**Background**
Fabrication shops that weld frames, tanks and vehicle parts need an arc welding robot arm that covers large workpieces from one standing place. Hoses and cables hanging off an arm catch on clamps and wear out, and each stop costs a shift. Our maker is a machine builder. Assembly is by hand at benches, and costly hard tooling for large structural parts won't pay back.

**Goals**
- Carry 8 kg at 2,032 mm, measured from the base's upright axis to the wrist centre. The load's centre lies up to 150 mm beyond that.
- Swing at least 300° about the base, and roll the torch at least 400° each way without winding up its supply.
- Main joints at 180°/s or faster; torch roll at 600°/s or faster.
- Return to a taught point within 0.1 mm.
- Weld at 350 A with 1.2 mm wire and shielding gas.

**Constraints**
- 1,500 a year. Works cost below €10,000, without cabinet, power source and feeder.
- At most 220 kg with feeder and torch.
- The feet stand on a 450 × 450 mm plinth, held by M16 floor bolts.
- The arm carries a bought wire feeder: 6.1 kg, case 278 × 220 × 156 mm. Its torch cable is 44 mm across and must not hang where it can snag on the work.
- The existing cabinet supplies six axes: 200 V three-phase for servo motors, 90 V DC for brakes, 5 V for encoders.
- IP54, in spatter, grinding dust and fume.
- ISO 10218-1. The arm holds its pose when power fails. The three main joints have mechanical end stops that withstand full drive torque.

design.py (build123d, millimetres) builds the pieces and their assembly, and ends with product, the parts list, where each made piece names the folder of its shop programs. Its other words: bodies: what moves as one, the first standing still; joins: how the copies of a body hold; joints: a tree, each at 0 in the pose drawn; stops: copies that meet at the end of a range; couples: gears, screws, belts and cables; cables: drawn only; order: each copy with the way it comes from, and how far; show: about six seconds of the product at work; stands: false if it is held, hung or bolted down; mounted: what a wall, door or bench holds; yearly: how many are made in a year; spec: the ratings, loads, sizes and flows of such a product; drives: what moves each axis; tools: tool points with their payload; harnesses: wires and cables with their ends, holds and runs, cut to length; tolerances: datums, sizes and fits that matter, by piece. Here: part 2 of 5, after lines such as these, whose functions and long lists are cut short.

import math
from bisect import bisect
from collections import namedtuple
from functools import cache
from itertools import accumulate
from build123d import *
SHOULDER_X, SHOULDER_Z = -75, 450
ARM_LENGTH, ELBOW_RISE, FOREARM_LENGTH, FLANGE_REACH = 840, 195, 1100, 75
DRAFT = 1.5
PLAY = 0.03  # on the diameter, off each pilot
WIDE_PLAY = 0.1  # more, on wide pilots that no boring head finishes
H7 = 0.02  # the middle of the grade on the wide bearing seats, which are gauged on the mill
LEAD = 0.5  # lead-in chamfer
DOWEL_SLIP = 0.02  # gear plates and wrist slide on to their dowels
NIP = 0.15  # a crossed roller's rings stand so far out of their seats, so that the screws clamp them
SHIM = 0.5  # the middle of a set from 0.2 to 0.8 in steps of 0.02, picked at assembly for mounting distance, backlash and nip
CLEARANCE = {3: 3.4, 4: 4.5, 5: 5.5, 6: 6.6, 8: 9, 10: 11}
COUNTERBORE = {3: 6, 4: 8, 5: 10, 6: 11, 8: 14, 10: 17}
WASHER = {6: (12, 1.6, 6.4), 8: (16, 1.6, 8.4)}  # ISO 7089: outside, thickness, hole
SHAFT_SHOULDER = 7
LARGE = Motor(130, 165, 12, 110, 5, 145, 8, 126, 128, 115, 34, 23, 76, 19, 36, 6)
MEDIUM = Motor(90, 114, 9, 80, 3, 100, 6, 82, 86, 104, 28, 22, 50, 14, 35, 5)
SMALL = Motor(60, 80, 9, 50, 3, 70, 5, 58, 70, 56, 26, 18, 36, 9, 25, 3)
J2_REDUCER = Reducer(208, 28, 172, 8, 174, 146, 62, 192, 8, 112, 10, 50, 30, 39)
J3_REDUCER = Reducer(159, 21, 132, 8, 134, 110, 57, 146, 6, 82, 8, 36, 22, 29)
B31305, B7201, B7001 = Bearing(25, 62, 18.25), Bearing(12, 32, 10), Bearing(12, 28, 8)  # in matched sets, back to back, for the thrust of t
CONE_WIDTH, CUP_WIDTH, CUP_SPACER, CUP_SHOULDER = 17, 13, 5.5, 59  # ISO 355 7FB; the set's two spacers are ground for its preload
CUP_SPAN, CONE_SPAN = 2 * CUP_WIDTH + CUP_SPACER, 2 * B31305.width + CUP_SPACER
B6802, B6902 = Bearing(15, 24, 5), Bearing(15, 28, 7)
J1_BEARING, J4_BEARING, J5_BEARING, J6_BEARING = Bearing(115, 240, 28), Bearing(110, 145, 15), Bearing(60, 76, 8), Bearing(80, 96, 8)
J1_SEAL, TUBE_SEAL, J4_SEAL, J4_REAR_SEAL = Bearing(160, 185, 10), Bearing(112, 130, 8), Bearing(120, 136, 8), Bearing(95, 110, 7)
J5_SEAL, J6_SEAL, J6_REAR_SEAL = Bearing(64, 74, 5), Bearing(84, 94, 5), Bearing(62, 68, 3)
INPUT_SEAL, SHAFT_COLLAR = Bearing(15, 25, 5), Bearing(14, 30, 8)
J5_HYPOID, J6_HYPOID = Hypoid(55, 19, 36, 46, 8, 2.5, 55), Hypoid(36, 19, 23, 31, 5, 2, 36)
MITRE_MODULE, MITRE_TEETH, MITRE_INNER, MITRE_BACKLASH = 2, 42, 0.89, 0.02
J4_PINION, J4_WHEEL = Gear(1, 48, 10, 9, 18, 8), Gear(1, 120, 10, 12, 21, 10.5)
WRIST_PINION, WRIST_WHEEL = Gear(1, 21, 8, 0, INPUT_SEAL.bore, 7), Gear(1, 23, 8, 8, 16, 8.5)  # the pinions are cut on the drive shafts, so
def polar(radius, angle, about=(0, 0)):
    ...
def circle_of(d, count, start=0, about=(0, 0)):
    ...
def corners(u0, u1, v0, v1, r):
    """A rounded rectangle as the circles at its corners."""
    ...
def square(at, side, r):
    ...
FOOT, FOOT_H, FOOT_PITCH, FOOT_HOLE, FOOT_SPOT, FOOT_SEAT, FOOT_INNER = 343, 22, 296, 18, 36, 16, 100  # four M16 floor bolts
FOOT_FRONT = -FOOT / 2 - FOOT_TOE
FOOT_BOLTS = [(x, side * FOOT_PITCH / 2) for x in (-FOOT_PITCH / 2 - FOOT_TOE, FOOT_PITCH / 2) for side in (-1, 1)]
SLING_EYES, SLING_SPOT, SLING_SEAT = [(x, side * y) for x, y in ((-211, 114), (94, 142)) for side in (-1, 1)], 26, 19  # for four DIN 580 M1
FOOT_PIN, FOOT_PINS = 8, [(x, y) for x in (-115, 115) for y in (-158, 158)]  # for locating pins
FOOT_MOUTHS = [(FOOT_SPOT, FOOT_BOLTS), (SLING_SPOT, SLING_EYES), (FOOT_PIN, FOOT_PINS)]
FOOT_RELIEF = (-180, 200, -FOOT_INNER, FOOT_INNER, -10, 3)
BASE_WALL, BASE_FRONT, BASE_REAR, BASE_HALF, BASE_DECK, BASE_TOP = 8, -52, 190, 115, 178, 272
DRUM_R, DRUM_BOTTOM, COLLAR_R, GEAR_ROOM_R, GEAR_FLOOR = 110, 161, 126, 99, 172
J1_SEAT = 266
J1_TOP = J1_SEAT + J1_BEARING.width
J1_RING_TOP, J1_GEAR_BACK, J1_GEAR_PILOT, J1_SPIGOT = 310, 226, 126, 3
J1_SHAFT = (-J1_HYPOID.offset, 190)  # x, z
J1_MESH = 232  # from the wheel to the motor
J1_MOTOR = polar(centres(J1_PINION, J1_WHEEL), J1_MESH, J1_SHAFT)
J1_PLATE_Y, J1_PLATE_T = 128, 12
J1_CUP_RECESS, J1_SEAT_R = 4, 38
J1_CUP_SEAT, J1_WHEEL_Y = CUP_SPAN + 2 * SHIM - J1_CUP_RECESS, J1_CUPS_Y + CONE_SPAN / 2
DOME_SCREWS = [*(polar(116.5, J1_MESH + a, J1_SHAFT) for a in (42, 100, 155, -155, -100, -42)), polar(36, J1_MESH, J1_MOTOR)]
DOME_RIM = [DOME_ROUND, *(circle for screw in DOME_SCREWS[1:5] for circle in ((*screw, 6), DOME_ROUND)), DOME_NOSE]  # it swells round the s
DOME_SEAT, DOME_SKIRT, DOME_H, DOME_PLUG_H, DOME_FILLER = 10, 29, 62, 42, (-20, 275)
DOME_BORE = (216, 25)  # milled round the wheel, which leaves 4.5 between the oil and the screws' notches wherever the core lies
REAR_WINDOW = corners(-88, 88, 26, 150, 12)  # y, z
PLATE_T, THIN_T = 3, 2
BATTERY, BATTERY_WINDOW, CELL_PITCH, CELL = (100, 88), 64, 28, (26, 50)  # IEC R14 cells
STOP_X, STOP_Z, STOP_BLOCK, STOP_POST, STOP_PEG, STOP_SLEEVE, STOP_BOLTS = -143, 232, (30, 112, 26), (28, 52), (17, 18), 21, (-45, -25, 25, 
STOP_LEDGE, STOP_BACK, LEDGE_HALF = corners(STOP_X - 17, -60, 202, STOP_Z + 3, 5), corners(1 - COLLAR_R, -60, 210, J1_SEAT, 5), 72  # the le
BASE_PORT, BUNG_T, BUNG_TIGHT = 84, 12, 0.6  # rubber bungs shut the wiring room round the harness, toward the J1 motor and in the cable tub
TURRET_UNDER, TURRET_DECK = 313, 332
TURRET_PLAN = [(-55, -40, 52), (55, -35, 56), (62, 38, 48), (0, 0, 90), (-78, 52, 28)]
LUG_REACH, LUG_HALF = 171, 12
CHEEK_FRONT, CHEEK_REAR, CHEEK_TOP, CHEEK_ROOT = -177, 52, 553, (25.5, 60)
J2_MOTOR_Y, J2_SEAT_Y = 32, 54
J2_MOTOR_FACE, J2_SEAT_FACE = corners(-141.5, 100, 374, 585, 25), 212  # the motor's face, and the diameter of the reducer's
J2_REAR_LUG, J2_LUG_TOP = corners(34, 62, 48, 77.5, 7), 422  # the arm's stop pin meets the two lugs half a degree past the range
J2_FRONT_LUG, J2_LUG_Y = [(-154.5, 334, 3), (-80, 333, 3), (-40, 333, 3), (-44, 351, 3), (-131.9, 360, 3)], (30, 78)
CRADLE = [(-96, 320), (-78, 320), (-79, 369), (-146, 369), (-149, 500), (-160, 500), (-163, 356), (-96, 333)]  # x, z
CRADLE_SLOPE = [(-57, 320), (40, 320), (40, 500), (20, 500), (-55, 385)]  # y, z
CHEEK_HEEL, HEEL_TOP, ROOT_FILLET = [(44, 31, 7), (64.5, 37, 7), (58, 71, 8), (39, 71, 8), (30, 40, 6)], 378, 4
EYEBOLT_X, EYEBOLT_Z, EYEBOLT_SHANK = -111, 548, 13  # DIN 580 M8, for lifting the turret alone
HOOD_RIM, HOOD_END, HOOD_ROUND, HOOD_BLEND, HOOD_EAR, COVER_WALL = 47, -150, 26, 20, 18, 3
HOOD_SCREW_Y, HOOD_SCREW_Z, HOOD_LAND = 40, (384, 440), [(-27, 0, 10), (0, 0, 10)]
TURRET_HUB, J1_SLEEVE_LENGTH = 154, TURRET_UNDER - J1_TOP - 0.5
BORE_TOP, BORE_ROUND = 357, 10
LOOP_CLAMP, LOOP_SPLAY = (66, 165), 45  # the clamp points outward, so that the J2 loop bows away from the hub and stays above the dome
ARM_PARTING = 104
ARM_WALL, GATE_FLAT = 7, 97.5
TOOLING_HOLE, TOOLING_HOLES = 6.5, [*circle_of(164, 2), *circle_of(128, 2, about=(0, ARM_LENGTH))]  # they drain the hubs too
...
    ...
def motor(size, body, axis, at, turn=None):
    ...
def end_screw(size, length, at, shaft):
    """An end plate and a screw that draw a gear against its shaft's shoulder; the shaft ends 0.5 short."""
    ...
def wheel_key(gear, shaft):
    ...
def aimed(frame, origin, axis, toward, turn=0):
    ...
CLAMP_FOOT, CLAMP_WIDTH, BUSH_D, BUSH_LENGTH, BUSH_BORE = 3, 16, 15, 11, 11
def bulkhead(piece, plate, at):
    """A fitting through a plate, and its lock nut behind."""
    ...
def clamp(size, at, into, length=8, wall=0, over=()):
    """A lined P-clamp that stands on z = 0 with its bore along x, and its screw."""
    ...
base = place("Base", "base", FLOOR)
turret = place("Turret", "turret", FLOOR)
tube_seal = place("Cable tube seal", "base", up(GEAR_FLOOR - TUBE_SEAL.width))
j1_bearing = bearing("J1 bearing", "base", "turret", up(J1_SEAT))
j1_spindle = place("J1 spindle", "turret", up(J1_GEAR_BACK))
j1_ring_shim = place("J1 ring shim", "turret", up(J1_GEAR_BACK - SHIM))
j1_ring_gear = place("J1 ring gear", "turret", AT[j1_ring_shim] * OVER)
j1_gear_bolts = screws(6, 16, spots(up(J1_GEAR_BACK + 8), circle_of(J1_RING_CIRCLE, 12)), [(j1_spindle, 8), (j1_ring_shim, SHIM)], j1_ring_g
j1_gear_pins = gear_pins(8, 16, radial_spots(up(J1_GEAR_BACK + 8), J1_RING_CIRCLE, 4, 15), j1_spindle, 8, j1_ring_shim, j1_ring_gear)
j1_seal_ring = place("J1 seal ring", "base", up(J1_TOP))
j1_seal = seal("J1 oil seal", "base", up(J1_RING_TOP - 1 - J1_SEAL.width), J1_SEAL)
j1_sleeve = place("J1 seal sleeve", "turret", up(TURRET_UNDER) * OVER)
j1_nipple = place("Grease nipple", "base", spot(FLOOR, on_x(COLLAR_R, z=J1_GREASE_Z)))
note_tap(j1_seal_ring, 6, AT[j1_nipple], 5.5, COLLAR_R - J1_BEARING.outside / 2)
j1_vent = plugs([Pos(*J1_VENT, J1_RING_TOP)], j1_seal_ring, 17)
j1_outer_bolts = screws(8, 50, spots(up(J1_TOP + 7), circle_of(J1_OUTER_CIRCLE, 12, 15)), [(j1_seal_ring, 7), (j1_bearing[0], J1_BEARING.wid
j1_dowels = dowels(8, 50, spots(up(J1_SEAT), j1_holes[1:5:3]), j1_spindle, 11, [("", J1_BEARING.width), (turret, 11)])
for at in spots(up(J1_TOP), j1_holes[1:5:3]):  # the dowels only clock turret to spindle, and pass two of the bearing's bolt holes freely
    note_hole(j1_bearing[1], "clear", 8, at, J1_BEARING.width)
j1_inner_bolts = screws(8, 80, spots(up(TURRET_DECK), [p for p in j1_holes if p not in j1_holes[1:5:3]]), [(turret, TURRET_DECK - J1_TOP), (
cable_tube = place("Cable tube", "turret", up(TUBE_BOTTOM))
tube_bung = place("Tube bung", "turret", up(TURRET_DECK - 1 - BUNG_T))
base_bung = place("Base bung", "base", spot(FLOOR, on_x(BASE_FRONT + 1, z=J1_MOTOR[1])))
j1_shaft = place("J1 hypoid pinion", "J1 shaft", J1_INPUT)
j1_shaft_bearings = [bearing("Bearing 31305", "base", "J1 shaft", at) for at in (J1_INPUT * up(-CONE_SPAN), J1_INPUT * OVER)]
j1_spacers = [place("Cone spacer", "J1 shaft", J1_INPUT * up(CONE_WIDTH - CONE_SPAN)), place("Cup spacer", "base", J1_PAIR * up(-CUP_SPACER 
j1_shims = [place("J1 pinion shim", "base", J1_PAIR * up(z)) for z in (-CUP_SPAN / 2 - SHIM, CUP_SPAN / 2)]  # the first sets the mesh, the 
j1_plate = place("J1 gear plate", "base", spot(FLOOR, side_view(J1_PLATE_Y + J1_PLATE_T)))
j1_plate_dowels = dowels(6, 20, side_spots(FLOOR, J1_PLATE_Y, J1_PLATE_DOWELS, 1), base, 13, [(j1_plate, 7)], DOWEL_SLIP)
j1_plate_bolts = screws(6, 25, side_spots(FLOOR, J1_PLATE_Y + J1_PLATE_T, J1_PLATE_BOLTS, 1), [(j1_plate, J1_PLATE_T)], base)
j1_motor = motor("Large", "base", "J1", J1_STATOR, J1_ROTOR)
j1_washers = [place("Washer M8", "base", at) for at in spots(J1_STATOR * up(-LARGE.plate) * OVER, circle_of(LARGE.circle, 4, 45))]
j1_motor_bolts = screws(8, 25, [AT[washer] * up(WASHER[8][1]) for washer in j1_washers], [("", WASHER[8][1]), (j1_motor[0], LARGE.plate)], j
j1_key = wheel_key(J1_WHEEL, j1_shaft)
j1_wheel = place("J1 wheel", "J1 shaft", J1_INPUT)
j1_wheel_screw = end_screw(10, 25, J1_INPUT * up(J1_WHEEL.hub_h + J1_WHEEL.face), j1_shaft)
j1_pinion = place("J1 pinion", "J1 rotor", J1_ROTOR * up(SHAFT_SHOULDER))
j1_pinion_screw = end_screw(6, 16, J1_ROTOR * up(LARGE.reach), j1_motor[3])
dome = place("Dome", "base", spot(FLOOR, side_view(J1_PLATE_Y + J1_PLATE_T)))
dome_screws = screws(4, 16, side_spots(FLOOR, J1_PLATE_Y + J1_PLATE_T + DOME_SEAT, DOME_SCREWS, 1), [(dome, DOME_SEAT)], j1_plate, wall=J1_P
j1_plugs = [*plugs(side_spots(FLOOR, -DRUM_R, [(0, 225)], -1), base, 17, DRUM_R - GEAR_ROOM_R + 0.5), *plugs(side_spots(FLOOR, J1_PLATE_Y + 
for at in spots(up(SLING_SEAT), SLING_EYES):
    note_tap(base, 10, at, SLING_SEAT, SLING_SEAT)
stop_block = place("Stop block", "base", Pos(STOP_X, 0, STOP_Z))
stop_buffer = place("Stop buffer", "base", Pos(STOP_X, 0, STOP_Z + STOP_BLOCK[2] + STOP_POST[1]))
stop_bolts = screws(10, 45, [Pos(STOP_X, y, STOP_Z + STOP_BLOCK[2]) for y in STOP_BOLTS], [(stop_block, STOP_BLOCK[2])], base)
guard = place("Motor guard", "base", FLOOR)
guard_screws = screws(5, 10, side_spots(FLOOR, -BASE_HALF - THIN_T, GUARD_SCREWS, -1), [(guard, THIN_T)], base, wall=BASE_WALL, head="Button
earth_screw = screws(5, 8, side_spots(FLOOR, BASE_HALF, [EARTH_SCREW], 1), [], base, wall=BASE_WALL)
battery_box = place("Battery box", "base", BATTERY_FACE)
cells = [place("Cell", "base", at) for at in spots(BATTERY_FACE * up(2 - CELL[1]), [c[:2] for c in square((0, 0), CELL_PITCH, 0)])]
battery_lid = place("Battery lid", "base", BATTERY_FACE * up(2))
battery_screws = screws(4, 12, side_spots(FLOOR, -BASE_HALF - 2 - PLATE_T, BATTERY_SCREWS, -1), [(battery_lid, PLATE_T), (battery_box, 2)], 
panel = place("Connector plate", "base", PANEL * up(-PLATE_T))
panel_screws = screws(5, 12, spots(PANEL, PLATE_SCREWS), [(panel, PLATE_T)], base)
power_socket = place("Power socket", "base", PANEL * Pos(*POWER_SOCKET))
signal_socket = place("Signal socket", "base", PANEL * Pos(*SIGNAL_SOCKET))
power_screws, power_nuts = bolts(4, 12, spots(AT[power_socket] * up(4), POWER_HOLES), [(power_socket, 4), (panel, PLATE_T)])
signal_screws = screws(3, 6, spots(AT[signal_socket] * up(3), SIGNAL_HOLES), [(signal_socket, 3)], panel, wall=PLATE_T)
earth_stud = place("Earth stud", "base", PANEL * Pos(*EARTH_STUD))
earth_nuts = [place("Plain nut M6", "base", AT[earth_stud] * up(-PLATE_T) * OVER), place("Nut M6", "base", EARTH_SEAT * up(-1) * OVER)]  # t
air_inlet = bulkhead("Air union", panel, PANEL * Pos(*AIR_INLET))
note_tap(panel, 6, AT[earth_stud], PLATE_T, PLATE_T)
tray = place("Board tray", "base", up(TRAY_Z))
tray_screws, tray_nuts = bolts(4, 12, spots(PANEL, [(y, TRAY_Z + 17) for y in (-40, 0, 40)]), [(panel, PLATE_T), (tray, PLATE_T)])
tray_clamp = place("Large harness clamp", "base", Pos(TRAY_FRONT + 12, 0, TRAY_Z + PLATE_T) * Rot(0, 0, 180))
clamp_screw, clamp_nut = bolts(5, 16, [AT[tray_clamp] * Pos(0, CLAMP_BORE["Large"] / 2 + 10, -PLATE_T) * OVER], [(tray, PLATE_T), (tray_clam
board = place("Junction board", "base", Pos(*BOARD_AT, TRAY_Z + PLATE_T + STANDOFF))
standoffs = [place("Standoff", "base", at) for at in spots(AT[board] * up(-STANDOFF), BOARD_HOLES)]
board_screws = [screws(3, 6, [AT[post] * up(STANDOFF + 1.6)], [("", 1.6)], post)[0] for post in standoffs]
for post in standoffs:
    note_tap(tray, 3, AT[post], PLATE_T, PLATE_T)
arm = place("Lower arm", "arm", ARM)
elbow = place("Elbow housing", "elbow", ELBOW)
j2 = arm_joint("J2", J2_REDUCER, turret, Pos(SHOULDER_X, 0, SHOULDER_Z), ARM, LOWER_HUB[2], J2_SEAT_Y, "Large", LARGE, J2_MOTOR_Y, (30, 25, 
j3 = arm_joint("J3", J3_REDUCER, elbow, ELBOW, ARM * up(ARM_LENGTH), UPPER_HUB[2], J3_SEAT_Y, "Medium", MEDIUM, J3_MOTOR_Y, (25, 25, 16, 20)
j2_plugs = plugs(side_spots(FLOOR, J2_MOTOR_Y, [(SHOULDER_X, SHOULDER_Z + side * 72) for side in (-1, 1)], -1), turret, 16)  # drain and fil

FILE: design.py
j3_plugs = plugs(side_spots(ELBOW, J3_MOTOR_Y, [(50, 0), (0, -50)], -1), elbow, 45)
eyebolt = place("Eyebolt", "turret", Pos(EYEBOLT_X, (J2_MOTOR_Y + J2_SEAT_Y) / 2, EYEBOLT_Z) * Rot(0, 0, 70))
note_tap(turret, 8, AT[eyebolt], EYEBOLT_SHANK)
hood = place("Shoulder cover", "turret", FLOOR)
HOOD_SEATS = [on_x(CHEEK_FRONT - 4, HOOD_SCREW_Y, HOOD_SCREW_Z[0], -1), on_x(CHEEK_REAR + 3.5, HOOD_SCREW_Y, HOOD_SCREW_Z[1])]
hood_screws = screws(4, 12, [p.location for p in HOOD_SEATS], [(hood, 4)], turret, sunk=6)
turret_bracket = place("Harness bracket", "turret", up(TURRET_DECK))
turret_bracket_screws = screws(5, 16, spots(up(TURRET_DECK + BRACKET_T), [(96, 35), (82, 66)]), [(turret_bracket, BRACKET_T)], turret)
turret_clamps = [clamp("Large", Pos(98, 0, TURRET_DECK + BRACKET_T) * Rot(0, 0, 180), turret, 16, over=[(turret_bracket, BRACKET_T)]),
                 clamp("Small", Pos(*LOOP_CLAMP, TURRET_DECK + BRACKET_T) * Rot(0, 0, -LOOP_SPLAY), turret_bracket, wall=BRACKET_T), clamp("Branch", Pos(86, -56, TURRET_DECK) * Rot(0, 0, 180), turret, 12)]
arm_clamps = [clamp("Small", aimed(ARM, (HARNESS_X, ARM_PAD_Y, s), (0, 1, 0), (0, 0, 1)), arm, 12, wall=12) for s in ARM_CLAMPS]
duct = place("Harness cover", "arm", aimed(ARM, (HARNESS_X, ARM_PAD_Y, DUCT_SPAN[0]), (0, 1, 0), (0, 0, 1)))
duct_screws = screws(5, 10, side_spots(ARM, ARM_PAD_Y + THIN_T, DUCT_SCREWS, 1), [(duct, THIN_T)], arm, wall=12, head="Button")
stop_pins = [place(piece, "arm", spot(ARM, on_y(pin.end, *pin.at, -1))) for piece, pin in (("Stop pin", J2_PIN), ("Elbow stop pin", J3_PIN))]
stop_screws = [screws(6, 16, [AT[pin] * up(-PIN_FLOOR) * OVER], [(arm, PIN_FLOOR)], pin, head="Button")[0] for pin in stop_pins]
for at in side_spots(ARM, ARM_BOSS_Y, [p for pair in ARM_BOSSES for p in pair], -1):
    note_tap(arm, 6, at, 4)

# J4: motor, spur pair, hypoid set, hollow spindle in a preloaded crossed roller bearing
J4 = spot(FOREARM, on_x(0))
j4_bearing = bearing("J4 bearing", "elbow", "forearm", J4 * up(J4_BEARING_X))
j4_spacer = place("J4 bearing spacer", "forearm", J4 * up(J4_BEARING_X + J4_BEARING.width))
j4_seal_ring = place("J4 seal ring", "elbow", J4 * up(ELBOW_FRONT - NIP) * OVER)
j4_seal = seal("J4 oil seal", "elbow", AT[j4_seal_ring] * up(1), J4_SEAL)
j4_ring_screws = screws(4, 16, spots(AT[j4_seal_ring] * up(5.5), circle_of(J4_RING_CIRCLE, 12, 15)), [(j4_seal_ring, 5.5), ("", NIP)], elbow, sunk=4.5)
j4_spindle = place("J4 spindle", "forearm", J4 * up(TUBE_REAR - 3))
j4_ring_shim = place("J4 ring shim", "forearm", J4 * up(J4_GEAR_BACK - SHIM))
j4_ring_gear = place("J4 ring gear", "forearm", J4 * up(J4_GEAR_BACK))
j4_web = [(j4_ring_gear, J4_WEB - J4_GEAR_PILOT), ("", J4_GEAR_GAP)]
j4_gear_bolts = screws(5, 20, spots(J4 * up(J4_GEAR_BACK + J4_WEB), circle_of(J4_CIRCLE, 4)), j4_web, j4_spindle)
tube = place("Forearm tube", "forearm", FOREARM)
tube_bolts = screws(5, 80, spots(J4 * up(J4_GEAR_BACK + J4_WEB), circle_of(J4_CIRCLE, 8, 22.5)), [*j4_web, (j4_spindle, SPINDLE_LENGTH)], tube)
j4_rear_seal = place("J4 rear seal", "forearm", J4 * up(J4_GEAR_BACK + 26))
cap = place("Rear cap", "elbow", J4 * up(ELBOW_REAR))
cap_sleeve = place("Seal sleeve", "elbow", AT[cap] * up(-SLEEVE_SEAT) * OVER)
cap_screws = screws(5, 16, spots(AT[cap] * up(CAP_T), circle_of(CAP_CIRCLE, 6)), [(cap, CAP_T)], elbow)
cap_bush = place("Cable bush", "elbow", AT[cap] * Pos(*CAP_BUSH, CAP_T - BUSH_LENGTH))
pocket_bush = place("Cable bush", "elbow", spot(ELBOW, on_y(0, *WRIST_CABLE_HOLE, -1)))
liner = place("Cable liner", "elbow", J4 * up(LINER_END))
liner_clips = [place("Hose clip", "elbow", at) for at in (AT[cap] * up(CAP_T), AT[cap] * up(-5) * OVER)]
j4_way = Vector(polar(1, J4_MESH)[0], 0, polar(1, J4_MESH)[1])
J4_INPUT = aimed(ELBOW, (J4_SHAFT[0], J4_WHEEL_Y, J4_SHAFT[1]), (0, -1, 0), j4_way)
J4_ROTOR = aimed(ELBOW, (J4_MOTOR[0], ELBOW_LEFT, J4_MOTOR[1]), (0, -1, 0), -j4_way, 180 / J4_PINION.teeth)
J4_STATOR = aimed(ELBOW, (J4_MOTOR[0], ELBOW_LEFT, J4_MOTOR[1]), (0, -1, 0), (1, 0, 0))
j4_shaft = place("J4 hypoid pinion", "J4 shaft", J4_INPUT)
j4_shaft_bearings = [bearing("Bearing 7201", "elbow", "J4 shaft", J4_INPUT * up(-k * B7201.width)) for k in (2, 1)]
j4_shims = [place("J4 pinion shim", "elbow", J4_INPUT * up(z)) for z in (-2 * B7201.width - SHIM, 0)]
j4_plate = place("J4 gear plate", "elbow", spot(ELBOW, side_view(ELBOW_LEFT)))
j4_plate_dowels = dowels(4, 12, side_spots(ELBOW, ELBOW_LEFT, GEAR_PLATE_DOWELS, -1), elbow, 6, [(j4_plate, GEAR_PLATE_T)], DOWEL_SLIP)
j4_motor = motor("Small", "elbow", "J4", J4_STATOR, J4_ROTOR)
j4_motor_bolts = screws(5, 16, spots(J4_STATOR * up(GEAR_PLATE_T), circle_of(SMALL.circle, 4, 45)), [(j4_plate, GEAR_PLATE_T)], j4_motor[0], wall=SMALL.plate)
j4_key = wheel_key(J4_WHEEL, j4_shaft)
j4_wheel = place("J4 wheel", "J4 shaft", J4_INPUT)
j4_wheel_screw = end_screw(4, 12, J4_INPUT * up(J4_WHEEL.hub_h + J4_WHEEL.face), j4_shaft)
j4_pinion = place("J4 pinion", "J4 rotor", J4_ROTOR * up(SHAFT_SHOULDER))
j4_pinion_screw = end_screw(3, 10, J4_ROTOR * up(SMALL.reach), j4_motor[3])
gear_cover = place("J4 gear cover", "elbow", AT[j4_plate] * up(GEAR_PLATE_T))
gear_cover_screws = screws(4, 35, spots(AT[gear_cover] * up(19), GEAR_COVER_SCREWS), [(gear_cover, 19), (j4_plate, GEAR_PLATE_T)], elbow, sunk=33)
j4_plugs = plugs(side_spots(ELBOW, ELBOW_R + 2, [(J4_SHAFT[0], ELBOW_RISE + side * 14) for side in (-1, 1)], 1), elbow, 15)  # highest and lowest oil level
j4_filler = plugs([spot(ELBOW, J4_FILLER)], elbow, 14, 9)
j4_drains = [*plugs([AT[cap] * Pos(*CAP_DRAIN, CAP_T)], cap, 13, 9), *plugs([spot(AT[gear_cover], on_y(*GEAR_COVER_DRAIN, -1))], gear_cover, 17, 13)]
note_tap(elbow, 8, spot(ELBOW, on_x(*ELBOW_SPARE_HOLE, -1)), 12)
window_plate = place("Window plate", "elbow", spot(ELBOW, SLOPE_PLANE))
window_screws = screws(4, 12, spots(AT[window_plate] * up(PLATE_T), SLOPE_SCREWS), [(window_plate, PLATE_T)], elbow, head="Button")
air_outlet = bulkhead("Air union", window_plate, AT[window_plate] * Pos(-36, -9, PLATE_T))
tool_socket = bulkhead("Tool socket", window_plate, AT[window_plate] * Pos(-36, 9, PLATE_T))
harness_plate = place("Harness plate", "elbow", ELBOW)
harness_plate_screws = screws(4, 12, side_spots(ELBOW, ELBOW_RIGHT + BRACKET_T, HARNESS_PLATE_SCREWS, 1), [(harness_plate, BRACKET_T)], elbow, head="Button")
inlet_grommet = place("Inlet grommet", "elbow", spot(ELBOW, on_y(ELBOW_RIGHT, *HARNESS_INLET)))
elbow_clamp = clamp("Small", spot(ELBOW, on_z(HARNESS_TAB_Z, *ELBOW_CLAMP, -1)), harness_plate, wall=BRACKET_T)
motor_cover = place("J3 motor cover", "elbow", spot(ELBOW, side_view(J3_MOTOR_Y)))
motor_cover_screws = screws(4, 12, spots(AT[motor_cover] * up(COVER_WALL), MOTOR_COVER_EARS), [(motor_cover, COVER_WALL)], elbow)

# Forearm: two motors, one behind the other, each with a drive shaft, a spur pair and a hypoid pinion
forearm = place("Forearm front", "forearm", FOREARM)
forearm_bolts = screws(6, 30, spots(J4 * up(TUBE_FRONT + TUBE_FLANGE), circle_of(TUBE_CIRCLE, 8, 22.5)), [(tube, TUBE_FLANGE + 3)], forearm, wall=17)
tube_bush = place("Cable bush", "forearm", spot(FOREARM, on_x(TUBE_FRONT, WIRE_HOLE_Y)))
note_tap(forearm, 5, spot(FOREARM, on_y(-TUBE_D / 2 - 3, FOREARM_BOSS_X, way=-1)), 8, 9)
housing = place("Wrist housing", "forearm", WRIST)
JOINT_FACE = spot(FOREARM, on_x(FOREARM_END))
housing_dowels = dowels(4, 12, [at * OVER for at in spots(JOINT_FACE, WRIST_DOWELS)], forearm, 6, [(housing, 6)], DOWEL_SLIP)
housing_bolts = screws(6, 25, [at * OVER for at in spots(JOINT_FACE * up(-WRIST_FLANGE_T), WRIST_BOLTS)], [(housing, WRIST_FLANGE_T)], forearm)
retainer = place("Bearing retainer", "forearm", JOINT_FACE * Pos(WRIST_SHAFT_Y, 0))
retainer_screws = screws(4, 12, spots(AT[retainer] * up(BRACKET_T), RETAINER_SCREWS), [(retainer, BRACKET_T)], housing)
Train = namedtuple("Train", "mount mount_screws motor motor_bolts shaft collar seal hypoid bearings spacers shims wheel_key wheel wheel_nut")

def wrist_train(axis):
    x, z = WRIST_MOTOR_X[axis], WRIST_SHAFT_Z[axis]
    side, rotor, driven, screw_seat = math.copysign(1, z), f"{axis} rotor", f"{axis} shaft", MOUNT_T - 5.5
    stator = aimed(FOREARM, (x, WRIST_MOTOR_Y, z), (-1, 0, 0), (0, -1, 0))
    front = aimed(FOREARM, (SPUR_SEAT, WRIST_MOTOR_Y, z), (-1, 0, 0), (0, 1, 0))
    rear = aimed(FOREARM, (FOREARM_END - SHIM, WRIST_SHAFT_Y, z), (1, 0, 0), (0, 1, 0))
    mount = place("Motor mount", "forearm", aimed(FOREARM, (x, WRIST_MOTOR_Y, z), (-1, 0, 0), (0, 0, side)))
    unit = motor("Small", "forearm", axis, stator, front * up(SPUR_SEAT - x))
    shaft, hypoid = place(f"{axis} drive shaft", rotor, front), place(f"{axis} hypoid pinion", driven, rear)
    seats = [spot(FOREARM, on_z(side * (BULGE_HALF - MOUNT_SPOT_DEPTH), x - screw_seat, WRIST_MOTOR_Y + dy, side)) for dy in (-12, 12)]
    tandems = [start + k * B7001.width for start in (-PINION_SPAN, -2 * B7001.width) for k in (0, 1)]
    wheel_face = rear * up(WRIST_WHEEL.hub_h + WRIST_WHEEL.face)
    return Train(mount, screws(5, 16, seats, [(forearm, BULGE_HALF - MOUNT_SPOT_DEPTH - MOTOR_ROOM[3])], mount, head="Button"), unit,
                 screws(5, 16, spots(AT[mount] * up(screw_seat), circle_of(SMALL.circle, 4, 45)), [(mount, screw_seat)], unit[0], sunk=MOUNT_T - screw_seat),
                 shaft, place("Clamp collar", rotor, AT[unit[3]] * up(SHAFT_SHOULDER + SHAFT_COLLAR.width)), place("Input seal", "forearm", front * up(SPUR_SEAT - SPUR_FLOOR - INPUT_SEAL.width)),
                 hypoid, [bearing("Bearing 7001", "forearm", driven, rear * up(at)) for at in tandems],
                 [place(name, body, rear * up(2 * B7001.width - PINION_SPAN)) for name, body in (("Pinion spacer", driven), ("Pinion sleeve", "forearm"))],
                 [place("Pinion shim", "forearm", rear * up(at)) for at in (-PINION_SPAN - SHIM, 0)],
                 wheel_key(WRIST_WHEEL, hypoid), place("Wrist wheel", driven, rear), [place("Washer M6", driven, wheel_face), place("Nut M6", driven, wheel_face * up(WASHER[6][1]))])


j5, j6 = wrist_train("J5"), wrist_train("J6")
MOUNT_SEATS = [Plane(FOREARM.inverse() * AT[screw]) for screw in j5.mount_screws + j6.mount_screws]
quill_bearing = bearing("Bearing 6802", "forearm", "J5 rotor", AT[j5.shaft] * up(-B6802.width))  # only the long shaft has one; the short one rides on its motor
spur_plug = plugs(side_spots(FOREARM, BULGE_WALL_Y, [SPUR_PLUG], -1), forearm, 25)
lid = place("Forearm cover", "forearm", spot(FOREARM, on_y(BULGE_RIM_Y)))
lid_screws = screws(3, 20, spots(AT[lid] * up(LID_SEAT), LID_SCREWS), [(lid, LID_SEAT)], forearm)

# Wrist: the head on a crossed roller bearing, and a mitre pair to the hollow flange; the driving gear is one piece with the cross shaft
J5, J5_OUT = spot(WRIST, on_y(0)), spot(HEAD, on_y(0))
J5_TOP = WRIST_INNER_Y - NIP + J5_BEARING.width
head = place("Wrist head", "head", HEAD)
head_plugs = plugs([spot(HEAD * Rot(side * HEAD_PLUG_RISE, 0, 0), on_y(-HEAD_R, HEAD_PLUG_X, way=-1)) for side in (-1, 1)], head, 15)
j5_bearing = bearing("J5 bearing", "forearm", "head", J5 * up(WRIST_INNER_Y - NIP))
j5_seal_ring = place("J5 seal ring", "forearm", AT[j5_bearing[0]] * OVER)
j5_seal = seal("J5 oil seal", "forearm", AT[j5_seal_ring] * up(1), J5_SEAL)
j5_ring_screws = screws(3, 12, spots(AT[j5_seal_ring] * up(2.5), circle_of(J5_RING_CIRCLE, 8)), [(j5_seal_ring, 2.5), ("", NIP)], housing, sunk=3.5, wall=10)
j5_hub = place("J5 hub", "head", J5_OUT * up(HEAD_FACE_Y))
j5_hub_screws = screws(3, 12, spots(AT[j5_hub] * up(J5_HUB_T), [polar(J5_HUB_CIRCLE / 2, 42 * k) for k in range(-3, 4)]), [(j5_hub, J5_HUB_T)], head)
j5_ring_shim = place("J5 ring shim", "head", J5_OUT * up(J5_TOP))
j5_ring_gear = place("J5 ring gear", "head", J5_OUT * up(J5_TOP + SHIM))
j5_gear_screws = screws(3, 12, spots(AT[j5_ring_gear] * up(J5_WEB), circle_of(J5_GEAR_CIRCLE, 8)), [(j5_ring_gear, J5_WEB), (j5_ring_shim, SHIM), ("", NIP)], j5_hub)
j5_gear_pins = gear_pins(4, 8, radial_spots(AT[j5_ring_gear] * up(J5_WEB), J5_GEAR_CIRCLE, 4, 22.5), j5_ring_gear, J5_WEB, j5_ring_shim, j5_hub, NIP)
CROSS, CROSS_SEAT = J5_OUT * Rot(0, 0, 180), HEAD_FACE_Y - 2
CROSS_TOP = WRIST_SHAFT_Y - J6_HYPOID.head - J6_HYPOID.tooth - 0.5
cross_mitre = place("Driving mitre gear", "cross shaft", CROSS)
cross_bearings = [bearing("Bearing 6902", "head", "cross shaft", CROSS * up(y)) for y in (CROSS_SEAT, J5_TOP - B6902.width)]
cross_spacer = place("Cross spacer", "cross shaft", CROSS * up(CROSS_SEAT + B6902.width))
cross_shims = [place("Cross shim", "cross shaft", CROSS * up(y)) for y in (CROSS_SEAT - SHIM, J5_TOP)]
j6_ring_gear = place("J6 ring gear", "cross shaft", CROSS * up(J5_TOP + SHIM))
cross_screw = end_screw(6, 16, CROSS * up(CROSS_TOP), cross_mitre)
J6_TOP = HEAD_FRONT + NIP
J6_SEAT = J6_TOP - J6_BEARING.width
MITRE_BACK = J6_SEAT - SHIM
flange = place("Tool flange", "flange", J6)
mitre_shim = place("Mitre shim", "flange", J6 * up(MITRE_BACK))
flange_mitre = place("Driven mitre gear", "flange", aimed(HEAD, (0, 0, 0), (-1, 0, 0), (0, 1, 0), 180 / MITRE_TEETH))
mitre_screws = screws(3, 20, spots(J6 * up(J6_SEAT + NIP + 13), circle_of(MITRE_CIRCLE, 4, 45)), [(flange, 13), ("", NIP), (mitre_shim, SHIM)], flange_mitre, sunk=10)
j6_bearing = bearing("J6 bearing", "head", "flange", J6 * up(J6_SEAT))
j6_seal_ring = place("J6 seal ring", "head", J6 * up(J6_TOP))
j6_seal = seal("J6 oil seal", "head", AT[j6_seal_ring] * up(3), J6_SEAL)
j6_rear_seal = place("J6 rear seal", "head", J6 * up(HEAD_FLOOR - J6_REAR_SEAL.width))
j6_ring_screws = screws(3, 12, spots(AT[j6_seal_ring] * up(5.5), circle_of(J6_RING_CIRCLE, 6)), [(j6_seal_ring, 5.5), ("", NIP)], head, sunk=3.5)
wrist_cover = place("Wrist cover", "forearm", J5 * up(WRIST_OUTER_Y))
wrist_o_ring = place("Wrist O-ring", "forearm", AT[wrist_cover] * up(-2))
wrist_cover_screws = screws(3, 10, spots(AT[wrist_cover] * up(4), circle_of(WRIST_COVER_CIRCLE, 6)), [(wrist_cover, 4)], housing, head="Button")
wrist_plug = plugs([AT[wrist_cover] * Pos(-25, 0, 4)], wrist_cover, 14)  # this plug and the spur room's are turned up by J4 to fill, and down to drain

# Torch and feeder. The mount is a solid one: the controller senses a collision from the motors' torque. Dowels and a pin clock each piece from flange to neck
wrist_bush = place("Wrist bush", "flange", TORCH)
mount = place("Torch mount", "flange", TORCH)
tool_dowel = dowels(4, 12, [TORCH * Pos(TOOL_CIRCLE / 2, 0)], flange, 6, [(mount, MOUNT_FLOOR)])
mount_screws = screws(4, 16, spots(TORCH * up(MOUNT_FLOOR), circle_of(TOOL_CIRCLE, 8, 22.5)), [(mount, MOUNT_FLOOR)], flange)
collar = place("Torch collar", "flange", TORCH)
collar_dowel = dowels(4, 12, [TORCH * Pos(COLLAR_CIRCLE / 2, 0, MOUNT_END)], mount, 6, [(collar, 6)])
collar_screws = screws(4, 35, spots(TORCH * up(MOUNT_END + 27), circle_of(COLLAR_CIRCLE, 4, 45)), [(collar, 27)], mount, sunk=COLLAR_END - MOUNT_END - 27)
note_tap(collar, 4, spot(TORCH, on_y(COLLAR_D / 2, z=COLLAR_END - 18)), 5)
note_tap(collar, 4, spot(TORCH, on_y(-COLLAR_D / 2, z=COLLAR_END - 18, way=-1)), 5)
holder = place("Torch holder", "flange", TORCH)
holder_dowel = dowels(4, 12, [TORCH * Pos(*polar(HOLDER_CIRCLE / 2, 45), COLLAR_END)], collar, 6, [(holder, 6)])
holder_screws = screws(4, 35, spots(TORCH * up(COLLAR_END + 27), circle_of(HOLDER_CIRCLE, 4)), [(holder, 27)], collar, sunk=HOLDER_STEP - COLLAR_END - 27)
holder_side_screws = screws(3, 5, [spot(TORCH * Rot(0, 0, HOLDER_SIDE), on_x(r, z=z)) for r, z in HOLDER_SIDE_SCREWS], [], holder, head="Button")
coupling = place("Cable coupling", "flange", TORCH)
coupling_screws = screws(4, 20, [at * OVER for at in spots(TORCH * up(COUPLING_START), circle_of(COUPLING_CIRCLE, 3, 60))], [(coupling, COUPLING_FLANGE)], holder)
COUPLING_PIN = TORCH * Pos(COUPLING_CIRCLE / 2, 0, COUPLING_START + COUPLING_FLANGE) * OVER
coupling_dowel = place("Dowel 4x12", "flange", COUPLING_PIN * up(-6))
note_hole(holder, "ream", 4, COUPLING_PIN, 7)
note_hole(coupling, "ream", 4, COUPLING_PIN * up(COUPLING_FLANGE), COUPLING_FLANGE + 1)
nut = place("Coupling nut", "flange", TORCH)
jacket = place("Nut jacket", "flange", TORCH)
neck_cone = place("Neck cone", "flange", TORCH)
ferrule = place("Neck ferrule", "flange", TORCH)
neck = place("Torch neck", "flange", TORCH)
neck_sleeve = place("Neck sleeve", "flange", TORCH)
neck_pin = place("Dowel 4x8", "flange", spot(TORCH, on_x(NECK_D / 2 - NECK_WALL, z=NECK_PIN_Z)))
note_hole(neck, "ream", NECK_PIN, AT[neck_pin] * up(NECK_WALL), NECK_WALL + 1, NECK_WALL + 2)
note_hole(neck_cone, "ream", NECK_PIN, spot(TORCH, on_x(CONE_SEAT[1][0], z=NECK_PIN_Z)), 3, 4)
neck_o_ring = place("Neck O-ring", "flange", TORCH * up(sum(CONE_GROOVE[1:]) / 2))
# The torch cable ends in a swivel: the stem turns with the torch, and the fitting stays with the cable, so that neither J4 nor J6 twists it
SWIVEL = TORCH * up(COUPLING_START) * OVER
swivel_stem = place("Swivel stem", "flange", SWIVEL)
cable_fitting = place("Cable fitting", "cable end", SWIVEL)
swivel_jacket = place("Swivel jacket", "cable end", SWIVEL)
note_tap(coupling, SWIVEL_STUD[0], SWIVEL, SWIVEL_STUD[1])
note_tap(neck, 12, NOZZLE, HOLDER_STUD)
tip_holder = place("Tip holder", "flange", NOZZLE)
insulator = place("Nozzle insulator", "flange", NOZZLE)
contact_tip = place("Contact tip", "flange", NOZZLE * up(TIP_SEAT))
nozzle = place("Gas nozzle", "flange", NOZZLE)
bracket = place("Feeder bracket", "elbow", ELBOW)
bracket_bolts = screws(BRACKET_BOLT, 25, side_spots(ELBOW, J3_MOTOR_Y - SHELF_T, BRACKET_BOLTS, -1), [(bracket, SHELF_T)], elbow)
bushes = [place("Insulating bush", "elbow", at) for at in spots(ELBOW * up(SHELF_Z), FEEDER_BOLTS)]
feeder = [place(f"Feeder {part}", "elbow", ELBOW) for part in ("case", "front")]
feeder_bolts = screws(6, 30, [at * OVER for at in spots(ELBOW * up(SHELF_Z - SHELF_T), FEEDER_BOLTS)], [(bracket, SHELF_T), ("", BUSH_H)], feeder[0])


def drill(piece):
    """Cuts the piece's screw, plug and dowel holes. Threads are plain, at the major diameter."""
    cutters = []
    for hole in HOLES.get(piece, []):
        if hole.kind == "clear":
            r, wide = CLEARANCE[hole.size] / 2, COUNTERBORE[hole.size] / 2
            top = [(0, hole.sunk + 1), (wide, hole.sunk + 1), (wide, 0), (r, 0)] if hole.sunk else [(0, 1), (r, 1)]
            profile = [*top, (r, -hole.depth - 0.5), (0, -hole.depth - 0.5)]
        else:
            r, core = hole.size / 2, core_drill(hole) / 2
            profile = [(0, 1), (r, 1), (r, -hole.depth), (core, -hole.depth), (core, -hole.drilled), (0, -hole.drilled - 0.6 * core)]
        cutters.append(hole.at * Solid.revolve(polygon(profile, Plane.XZ), 360, Axis.Z))
    if cutters:
        add(cutters, mode=CUT)


def core_drill(hole):
    return round(hole.size - hole.pitch + 0.01 if hole.kind == "tap" else hole.size - 0.2 * (hole.kind == "ream"), 1)


# ---------------------------------------------------------------- Castings: the blank with its stock, the cored room, then the machining
def barrel(profile, plane):
    """A turned body whose axis lies in the parting; its ends are roofed by the draft along the plane's x."""
    low, high, reach = min(z for _, z in profile), max(z for _, z in profile), max(r for r, _ in profile) + 1
    fall = reach * math.tan(math.radians(DRAFT))
    with BuildPart() as part:
        turned(profile, plane)
        roof = [(0, low), (reach, low + fall), (reach, high - fall), (0, high), (-reach, high - fall), (-reach, low + fall)]
        extrude(plane * polygon(roof, Plane.XZ), reach, both=True, mode=KEEP)
    return part.part

@cache
def base_blank():
    upright = Plane.XY.rotated((0, 0, 90))
    with BuildPart() as foot:
        for side in (-1, 1):
            pad(corners(FOOT_FRONT - 2, FOOT / 2 + 2, -6, FOOT_H + 2, 5), side_view(0), side * FOOT / 2, 1.1)
        pad(corners(FOOT_FRONT - 3, FOOT / 2 + 3, -FOOT / 2 - 1, FOOT / 2 + 1, 30), on_z(-10), 40, mode=KEEP)
        pad(corners(FOOT_FRONT - 30, -FOOT / 2, -FOOT_INNER, FOOT_INNER, 8), on_z(-10), 40, mode=CUT)
    with BuildPart() as box:
        for side in (-1, 1):
            pad(corners(BASE_FRONT, BASE_REAR + 6, 4, BASE_DECK + 2, 12), side_view(0), side * BASE_HALF, DRAFT)
            prism([(side * (BASE_HALF - 22), BASE_DECK + 4), (side * (BASE_HALF + 2), BASE_DECK + 4), (side * (BASE_HALF + 2), BASE_DECK - 14)], on_x(BASE_FRONT), 260, CUT)
    with BuildPart() as part:
        add([foot.part, box.part])
        add(barrel([(0, 142), (68, 142), (68, DRUM_BOTTOM), (DRUM_R, DRUM_BOTTOM), (DRUM_R, BASE_TOP), (0, BASE_TOP)], upright))
        for side in (-1, 1):
            pad(STOP_LEDGE, side_view(0), side * LEDGE_HALF, 1.1)
        blend(part, 5, lambda p: p.X < -70 and p.Z > STOP_Z - 36)
        for side in (-1, 1):
            pad(STOP_BACK, side_view(0), side * LEDGE_HALF, 1.1)
        add(barrel([(0, 225), (DRUM_R - 8, 225), (COLLAR_R, 246), (COLLAR_R, BASE_TOP + 6), (0, BASE_TOP + 6)], upright))
        pad([(*J1_SHAFT, J1_SEAT_R), (30, 190, 14), (30, 225, 14), (-78, 225, 14), (-90, 185, 9)], side_view(0), -J1_PLATE_Y - 3, 1.1, grow=2)  # gear plate pad
        pad(corners(-46, 52, 105, 200, 14), side_view(0), -J1_PLATE_Y - 3, 1.1, grow=2)
    return part.part


@cache
def base_room():
    with BuildPart() as part:
        pad(corners(BASE_WALL - BASE_HALF, BASE_HALF - BASE_WALL, 14, BASE_DECK - 10, 20), on_x(BASE_FRONT + 10), BASE_REAR - BASE_FRONT - 26)
        rod(2 * DRUM_R - 4, GEAR_FLOOR - 14, BASE_DECK, mode=CUT)
        rod(2 * J1_SEAT_R, 80, BASE_HALF, on_y(0, *J1_SHAFT), CUT)
        turned([(0, 150), (59, 150), (59, GEAR_FLOOR), (GEAR_ROOM_R - 4, GEAR_FLOOR), (GEAR_ROOM_R, GEAR_FLOOR + 4), (GEAR_ROOM_R, BASE_TOP + 10), (0, BASE_TOP + 10)])
        pad(REAR_WINDOW, on_x(BASE_REAR - 20), 30)
        rod(BASE_PORT, BASE_FRONT - 5, BASE_FRONT + 15, on_x(0, 0, J1_MOTOR[1]))
    return part.part


@cache
def make_base():
    with BuildPart() as part:
        add(base_blank())
        add(base_room(), mode=CUT)
        block(FOOT_FRONT - 10, 200, -200, 200, -10, 0, CUT)
        block(*FOOT_RELIEF, CUT)
        block(-130, 130, -130, 130, BASE_TOP, BASE_TOP + 10, CUT)
        block(-170, -COLLAR_R - 1, -STOP_BLOCK[1], STOP_BLOCK[1], STOP_Z, STOP_Z + 10, CUT)
        block(BASE_REAR, BASE_REAR + 10, -130, 130, 0, 200, CUT)
        block(-110, 70, J1_PLATE_Y, J1_PLATE_Y + 5, 90, 250, CUT)
        break_edges(part, lambda p: lies_on(p, on_z(BASE_TOP)) or lies_on(p, on_x(BASE_REAR)) and abs(p.Y) > BASE_HALF - BASE_WALL)
        seat(J1_BEARING.outside + H7, BASE_TOP - J1_SEAT, on_z(BASE_TOP))
        rod(TUBE_SEAL.outside, GEAR_FLOOR - TUBE_SEAL.width, GEAR_FLOOR + 1, mode=CUT)
        seat(B31305.outside, J1_CUP_SEAT, on_y(J1_PLATE_Y, *J1_SHAFT))
        rod(CUP_SHOULDER, J1_WHEEL_Y - CONE_SPAN - 2, J1_PLATE_Y, on_y(0, *J1_SHAFT), CUT)
        rod(44, 70, J1_PLATE_Y, on_y(0, *J1_SHAFT), CUT)
        pad(square(BATTERY, BATTERY_WINDOW, 8), side_view(-BASE_HALF), -BASE_WALL - 2, mode=CUT)
        for x, y in FOOT_BOLTS:
            rod(FOOT_HOLE, 0, FOOT_H, on_z(0, x, y), CUT)
            rod(FOOT_SPOT, FOOT_SEAT, FOOT_H + 5, on_z(0, x, y), CUT)
        for x, y in SLING_EYES:
            rod(SLING_SPOT, SLING_SEAT, FOOT_H + 5, on_z(0, x, y), CUT)
        for x, y in FOOT_PINS:
            rod(FOOT_PIN, 0, FOOT_H + 5, on_z(0, x, y), CUT)
        break_edges(part, lambda p: p.Z > FOOT_SEAT - 1 and any(math.dist((p.X, p.Y), at) < size / 2 + 0.1 for size, centres in FOOT_MOUTHS for at in centres))
        drill("Base")
    return part.part


@cache
def dome_blank():
    wheel = on_z(0, *J1_SHAFT, -1)
    with BuildPart() as part:
        pad(DOME_RIM, on_z(2), -DOME_SKIRT - 2, 2)
        with BuildSketch(Plane(wheel.origin, (1, 0, 0), (0, 1, 0))):
            Polygon((-114, DOME_SKIRT - 1), (114, DOME_SKIRT - 1), (0, DOME_H + 4), align=None)
            fillet(vertices().sort_by(Axis.Y)[-1], 70)
            split(bisect_by=Plane.YZ)
        revolve(axis=Axis(wheel.origin, (0, 0, 1)))
        pad([(*polar(70, J1_MESH, J1_SHAFT), 44), (*J1_MOTOR, 31)], on_z(1 - DOME_SKIRT), -14, 20)
        blend(part, 6)
        boss(18, 11, on_z(-DOME_PLUG_H, *DOME_FILLER, -1), 10)
    return part.part


@cache
def dome_room():
    with BuildPart() as part:
        turned([(0, -3), (DOME_BORE[0] / 2 - 2, -3), (DOME_BORE[0] / 2 - 3, DOME_BORE[1] + 1), (16, DOME_H - 6), (0, DOME_H - 6)], on_z(0, *J1_SHAFT, -1))
        turned([(0, -3), (26, -3), (24, 27), (16, 35), (0, 35)], on_z(0, *J1_MOTOR, -1))
    return part.part


DOME_NOTCHES = [(screw, polar(12, math.degrees(math.atan2(screw[1] - J1_SHAFT[1], screw[0] - J1_SHAFT[0])), screw)) for screw in DOME_SCREWS]


@cache
def make_dome():
    with BuildPart() as part:
        add(dome_blank())
        add(dome_room(), mode=CUT)
        split(bisect_by=Plane.XY, keep=Keep.BOTTOM)
        rod(DOME_BORE[0], 0, DOME_BORE[1], on_z(0, *J1_SHAFT, -1), CUT)
        for ends in DOME_NOTCHES:
            pad([(*p, COUNTERBORE[4] / 2) for p in ends], on_z(-DOME_SEAT), -DOME_H, mode=CUT)
        drill("Dome")
    return part.part


@cache
def turret_blank():
    lean = (CHEEK_TOP - TURRET_DECK) * math.tan(math.radians(1.05))
    with BuildPart() as cheek:
        pad([(-72, 332, 12), (CHEEK_REAR - 10, 330, 12), (-5, CHEEK_TOP - 55, 55), (-93, CHEEK_TOP - 84, 84), (CHEEK_FRONT + 20, 370, 22)], side_view(70), 50)
        prism([(CHEEK_ROOT[0] - 0.4, TURRET_UNDER), (CHEEK_ROOT[1] + 0.4, TURRET_UNDER), (CHEEK_ROOT[1] - lean, CHEEK_TOP + 1), (CHEEK_ROOT[0] + lean, CHEEK_TOP + 1)], on_x(-200), 300, KEEP)
        with BuildPart(mode=Mode.PRIVATE) as cradle:
            prism(CRADLE, side_view(70), 140)
            blend(cradle, 16)
            prism(CRADLE_SLOPE, on_x(-200), 300, KEEP)
        add(cradle.part)
        blend(cheek, ROOT_FILLET, lambda p: p.Z > CRADLE[2][1] - 1)
    with BuildPart() as part:
        pad(TURRET_PLAN, on_z(TURRET_UNDER), TURRET_DECK - TURRET_UNDER, 3)
        pad(corners(90, LUG_REACH, -LUG_HALF, LUG_HALF, 4), on_z(TURRET_UNDER), TURRET_DECK - TURRET_UNDER, 2)
        pad([(96, 0, 24), (124, 0, 9)], on_z(TURRET_UNDER), TURRET_DECK - TURRET_UNDER, 2)
        boss(TURRET_HUB + 6, TURRET_UNDER - J1_TOP + J1_SPIGOT + 3, on_z(J1_TOP - J1_SPIGOT - 3, way=-1), 2)
        blend(part, 6, lambda p: p.X > 100)
        pad(CHEEK_HEEL, on_z(TURRET_DECK), HEEL_TOP - TURRET_DECK, 1.1)
        blend(part, ROOT_FILLET, lambda p: p.Z > TURRET_DECK - 1)
        add(cheek.part)
        pad(J2_REAR_LUG, on_z(TURRET_DECK - 1), J2_LUG_TOP - TURRET_DECK + 1, 1.1)
        pad(J2_FRONT_LUG, side_view(J2_LUG_Y[1]), J2_LUG_Y[1] - J2_LUG_Y[0])
    return part.part


TURRET_SPIGOT = [((J1_BEARING.bore - PLAY) / 2 - inward, J1_TOP - down) for inward, down in ((0, 0), (0, J1_SPIGOT - LEAD), (LEAD, J1_SPIGOT))]  # centres it in the bearing


def cable_bore(stock=0):
    """The cable tube's seat, which ends in the cheek with a round corner."""
    with BuildPart() as part:
        rod(TUBE_SEAL.bore - 2 * stock, J1_TOP - 20, BORE_TOP - stock)
        fillet(part.edges().group_by(Axis.Z)[-1], BORE_ROUND - stock)
    return part.part


@cache
def make_turret():
    axis = (SHOULDER_X, SHOULDER_Z)
    with BuildPart() as part:
        add(turret_blank())
        turned([(0, J1_TOP - 10), (100, J1_TOP - 10), (100, J1_TOP), *TURRET_SPIGOT, (0, J1_TOP - J1_SPIGOT)], mode=CUT)
        turned([(TURRET_HUB / 2 - LEAD, J1_TOP), (88, J1_TOP), (88, TURRET_UNDER), (TURRET_HUB / 2, TURRET_UNDER), (TURRET_HUB / 2, J1_TOP + LEAD)], mode=CUT)
        add(cable_bore(), mode=CUT)
        pad(J2_MOTOR_FACE, side_view(J2_MOTOR_Y), 12, mode=CUT)
        rod(J2_SEAT_FACE, J2_SEAT_Y, J2_LUG_Y[1], on_y(0, *axis), CUT)
        seat(LARGE.pilot, 30, on_y(J2_MOTOR_Y, *axis, -1))
        seat(J2_REDUCER.pilot + WIDE_PLAY, J2_REDUCER.pilot_h + 1, on_y(J2_SEAT_Y, *axis))
        for plane in HOOD_SEATS:
            pad(HOOD_LAND, plane.offset(-4), 9, mode=CUT)
        rod(20, 0, 5, on_z(EYEBOLT_Z, EYEBOLT_X, (J2_MOTOR_Y + J2_SEAT_Y) / 2), CUT)
        drill("Turret")
    return part.part


ARM_HUBS = [(0, LOWER_HUB, J2_SEAT_Y, J2_REDUCER), (ARM_LENGTH, UPPER_HUB, J3_SEAT_Y, J3_REDUCER)]
ARM_PADS = [*([(HARNESS_X - 6, s, 11), (HARNESS_X + 22, s, 11)] for s in ARM_CLAMPS), *([(*DUCT_SCREWS[k], 9), (*DUCT_SCREWS[k + 2], 9)] for k in (0, 1))]


def pin_slot(pin):
    """The room in which a stop pin bends, along its way round the joint."""
    way, r = math.degrees(math.atan2(pin.at[1] - pin.axis, pin.at[0])) + 90, pin.shank / 2 + 2
    return [(*polar(side * (pin.slot / 2 - r), way, pin.at), r) for side in (-1, 1)]


@cache
def arm_blank():
    with BuildPart() as part:
        add(arm_loft())
        for s, (r, y0, y1), _, _ in ARM_HUBS:
            with BuildPart(mode=Mode.PRIVATE) as hub:
                turned([(0, y0), (r - 1.2, y0), (r, ARM_PARTING), (r - 1.2, y1), (0, y1)], on_y(0, 0, s))
                fillet(hub.edges().group_by(Axis.Y)[-1], 14)
                fillet(hub.edges().group_by(Axis.Y)[0], 3)
            add(hub.part)
        for outline in ARM_PADS:
            pad(outline, side_view(ARM_PAD_Y - 22), -24, 5, grow=2)
        for ends in ARM_BOSSES:
            pad([(*p, 12) for p in ends], side_view(ARM_BOSS_Y + 18), 18, 14)
        pad(corners(-12, 52, ARM_LENGTH - 112, ARM_LENGTH - 90, 6), side_view(80), 80 - ARM_BOSS_Y, 10)
        blend(part, 5, lambda p: LOWER_HUB[0] + 5 < p.Z < ARM_LENGTH - UPPER_HUB[0] - 6)
        boss(32, 6, on_y(*ARM_BADGE, -1), 30)
        for pin in (J2_PIN, J3_PIN):
            boss(pin.shank + 6, 14, on_y(pin.end + PIN_FLOOR + 2, *pin.at), 30)
    return part.part


@cache
def arm_room():
    with BuildPart() as part:
        add(arm_loft(ARM_WALL))
        for pin in (J2_PIN, J3_PIN):  # its boss runs from wall to wall
            rod(pin.slot + 2 * ARM_WALL, 60, 140, on_y(0, *pin.at), CUT)
        for s, (r, y0, y1), seat_y, size in ARM_HUBS:
            rod(size.body - 6, 60, 140, on_y(0, 0, s), CUT)
            rod(size.body + 6, y0 - 5, seat_y + size.length - 3, on_y(0, 0, s))
        for s in CORE_WINDOWS:
            rod(26, ARM_PARTING, ARM_PAD_Y, on_y(0, HARNESS_X, s))
    return part.part


@cache
def make_lower_arm():
    with BuildPart() as part:
        add(arm_blank())
        add(arm_room(), mode=CUT)
        for s, _, seat_y, size in ARM_HUBS:
            face = on_y(seat_y + size.length, 0, s, -1)
            rod(size.body + 6, 0, 5, face, CUT)  # the whole floor is milled: the reducer's case turns 1 from it
            seat(size.spigot, 4, face)
        for pin in (J2_PIN, J3_PIN):
            pad(pin_slot(pin), side_view(pin.root), 40, mode=CUT)
            seat(pin.shank, pin.end - pin.root, on_y(pin.root, *pin.at, -1))
            rod(pin.shank + 12, 0, 5, on_y(pin.end + PIN_FLOOR, *pin.at), CUT)
        block(-20, 90, ARM_PAD_Y, ARM_PAD_Y + 5, 150, 720, CUT)
        block(-30, 30, 60, 150, -100, -GATE_FLAT, CUT)  # where the gate is dressed off
        for centre in TOOLING_HOLES:
            rod(TOOLING_HOLE, 90, 140, on_y(0, *centre), CUT)
        drill("Lower arm")
    return part.part


CABLE_WAYS = [([(-84, at[1], 10), (*at, 8.5)], depth) for at, depth in ((J3_CABLE_HOLE, 26), (WRIST_CABLE_HOLE, 34))]  # blind; they lead the cables from the pocket to their holes
PIN_WAYS = [corners(LUG_FACE, 66, 26, 122, 11), [(-70, -48, 11), (-62, -58, 11)]]  # faced for the tip of the stop pin


@cache
def elbow_blank():
    with BuildPart() as part:
        add(barrel([(0, ELBOW_FRONT - 5), (83, ELBOW_FRONT - 5), (84, ELBOW_FRONT + 2), (ELBOW_R - 6, -152), (ELBOW_R, -70), (95, ELBOW_REAR - 1), (94, ELBOW_REAR + 5), (0, ELBOW_REAR + 5)], on_x(0, 0, ELBOW_RISE)))
        prism(ELBOW_FACETS, on_x(-210), 200, KEEP)
        pad(GEAR_COVER, side_view(0), 3 - ELBOW_LEFT, 1.1, grow=2)
        pad(ELBOW_BOX, side_view(0), 52, DRAFT)
        pad(ELBOW_BOX, side_view(0), -ELBOW_RIGHT - 3, DRAFT)
        pad(ELBOW_LUG, side_view(J3_SEAT_Y), J3_SEAT_Y - ELBOW_RIGHT - 3, DRAFT)
        for outline, reach in ((ELBOW_CHEEK, J3_SEAT_Y + 3), (ELBOW_WEB, 38)):
            pad(outline, side_view(0), 3 - J3_MOTOR_Y, DRAFT)
            pad(outline, side_view(0), -reach, DRAFT)
        frame = [(p.X, p.Z, 4) for u, w in ((-1, -1), (1, -1), (1, -8), (-1, -8)) for p in [SLOPE_PLANE.from_local_coords((u * (SLOPE_PAD[0] / 2 - 4), 0, w))]]
        for side in (-1, 1):
            pad(frame, side_view(0), side * SLOPE_PAD[1] / 2, DRAFT)
        pad([(J4_SHAFT[0], ELBOW_RISE - 14, 14), (J4_SHAFT[0], ELBOW_RISE + 14, 14)], side_view(ELBOW_R - 12), -14, 15)  # oil plugs
    return part.part


@cache
def elbow_gear_room():
    axis = on_x(0, 0, ELBOW_RISE)
    with BuildPart() as part:
        turned([(0, -145), (80, -145), (82, -178), (ELBOW_R - 13, -149), (ELBOW_R - ELBOW_WALL, -73), (98, ELBOW_REAR - ELBOW_BACK), (0, ELBOW_REAR - ELBOW_BACK)], axis)
        prism([(-72, 140), (-30, 120), (45, 127), (130, 133), (130, 330), (-28, 330), (-72, 250)], on_x(-210), 200, KEEP)
        turned([(0, ELBOW_FRONT - 10), (65.5, ELBOW_FRONT - 10), (65.5, -146), (78, -146), (78, ELBOW_REAR - ELBOW_BACK), (75.5, ELBOW_REAR - ELBOW_BACK), (75.5, ELBOW_REAR + 10), (0, ELBOW_REAR + 10)], axis)
    return part.part


@cache
def elbow_motor_room():
    with BuildPart() as part:
        pad(ELBOW_POCKET, side_view(ELBOW_RIGHT + 6), ELBOW_RIGHT + 6 + 45)
        pad(square(J4_MOTOR, SMALL.flange + 4, 9), side_view(-30), 70)
        for outline, depth in CABLE_WAYS:
            pad(outline, side_view(depth), depth)
    return part.part


@cache
def make_elbow_housing():
    with BuildPart() as part:
        add(elbow_blank())
        rod(176, ELBOW_FRONT - 10, ELBOW_FRONT, on_x(0, 0, ELBOW_RISE), CUT)
        rod(190, ELBOW_REAR, ELBOW_REAR + 10, on_x(0, 0, ELBOW_RISE), CUT)
        block(-200, -60, ELBOW_RIGHT, ELBOW_RIGHT + 5, -60, 119, CUT)
        pad(corners(-80, 80, -45, 45, 2), SLOPE_PLANE, 5, mode=CUT)
        block(-200, 0, ELBOW_LEFT - 5, ELBOW_LEFT, 0, 260, CUT)
        rod(J3_REDUCER.flange + 3, J3_SEAT_Y, ELBOW_RIGHT + 5, on_y(0), CUT)
        extrude(j3_motor_face(), 5, dir=(0, -1, 0), mode=CUT)
        for outline in PIN_WAYS:
            pad(outline, side_view(J3_SEAT_Y), -4, mode=CUT)
        break_edges(part, lambda p: lies_on(p, on_x(ELBOW_FRONT), SLOPE_PLANE) or lies_on(p, on_x(ELBOW_REAR)) and p.Y > 0)
        break_edges(part, lambda p: lies_on(p, on_y(J3_MOTOR_Y), on_y(J3_SEAT_Y)) and p.X > 0 or lies_on(p, on_y(ELBOW_RIGHT)) and p.X < J4_SHAFT[0])
        add([elbow_gear_room(), elbow_motor_room()], mode=CUT)
        pad(SLOPE_WINDOW, SLOPE_PLANE, -22, mode=CUT)
        seat(J4_BEARING.outside, J4_BEARING_X + J4_BEARING.width - ELBOW_FRONT, on_x(ELBOW_FRONT, 0, ELBOW_RISE, -1))  # JS7, as the aluminium grows away from the ring
        seat(CAP_PILOT, ELBOW_BACK + 1, on_x(ELBOW_REAR, 0, ELBOW_RISE))
        seat(B7201.outside, J4_PAIR_SEAT, on_y(ELBOW_LEFT, *J4_SHAFT, -1))
        rod(J4_PASSAGE, ELBOW_LEFT, -52, on_y(0, *J4_SHAFT), CUT)
        seat(MEDIUM.pilot, 50, on_y(J3_MOTOR_Y, way=-1))
        seat(J3_REDUCER.pilot + WIDE_PLAY, J3_REDUCER.pilot_h + 1, on_y(J3_SEAT_Y))
        for at in (J3_CABLE_HOLE, WRIST_CABLE_HOLE):
            rod(BUSH_D, J3_MOTOR_Y - 4, 1, on_y(0, *at), CUT)
        drill("Elbow housing")
    return part.part


J3_MOTOR_FACE = [(-57, -80, 11), (80, -80, 11), (80, 104, 11), (-8, 104, 11), (-18, 94, 11), (-57, 39, 11)]


def j3_motor_face():
    return hull(J3_MOTOR_FACE, side_view(J3_MOTOR_Y))


@cache
def gear_cover_blank():
    with BuildPart() as part:
        pad(GEAR_COVER, on_z(-2), GEAR_COVER_H + 2, DRAFT)
        rim = [Vector(*p[:2], GEAR_COVER_SKIRT) + (Vector(*p[:2]) - Vector(*J4_SHAFT)).normalized() * 7 for p in GEAR_COVER]
        peak = Vector(*GEAR_COVER_PEAK, GEAR_COVER_SKIRT + 72)
        loft([Face(Wire.make_polygon([p + (peak - p) * f for p in rim])) for f in (-0.45, 0.45)], ruled=True, mode=KEEP)
    return part.part
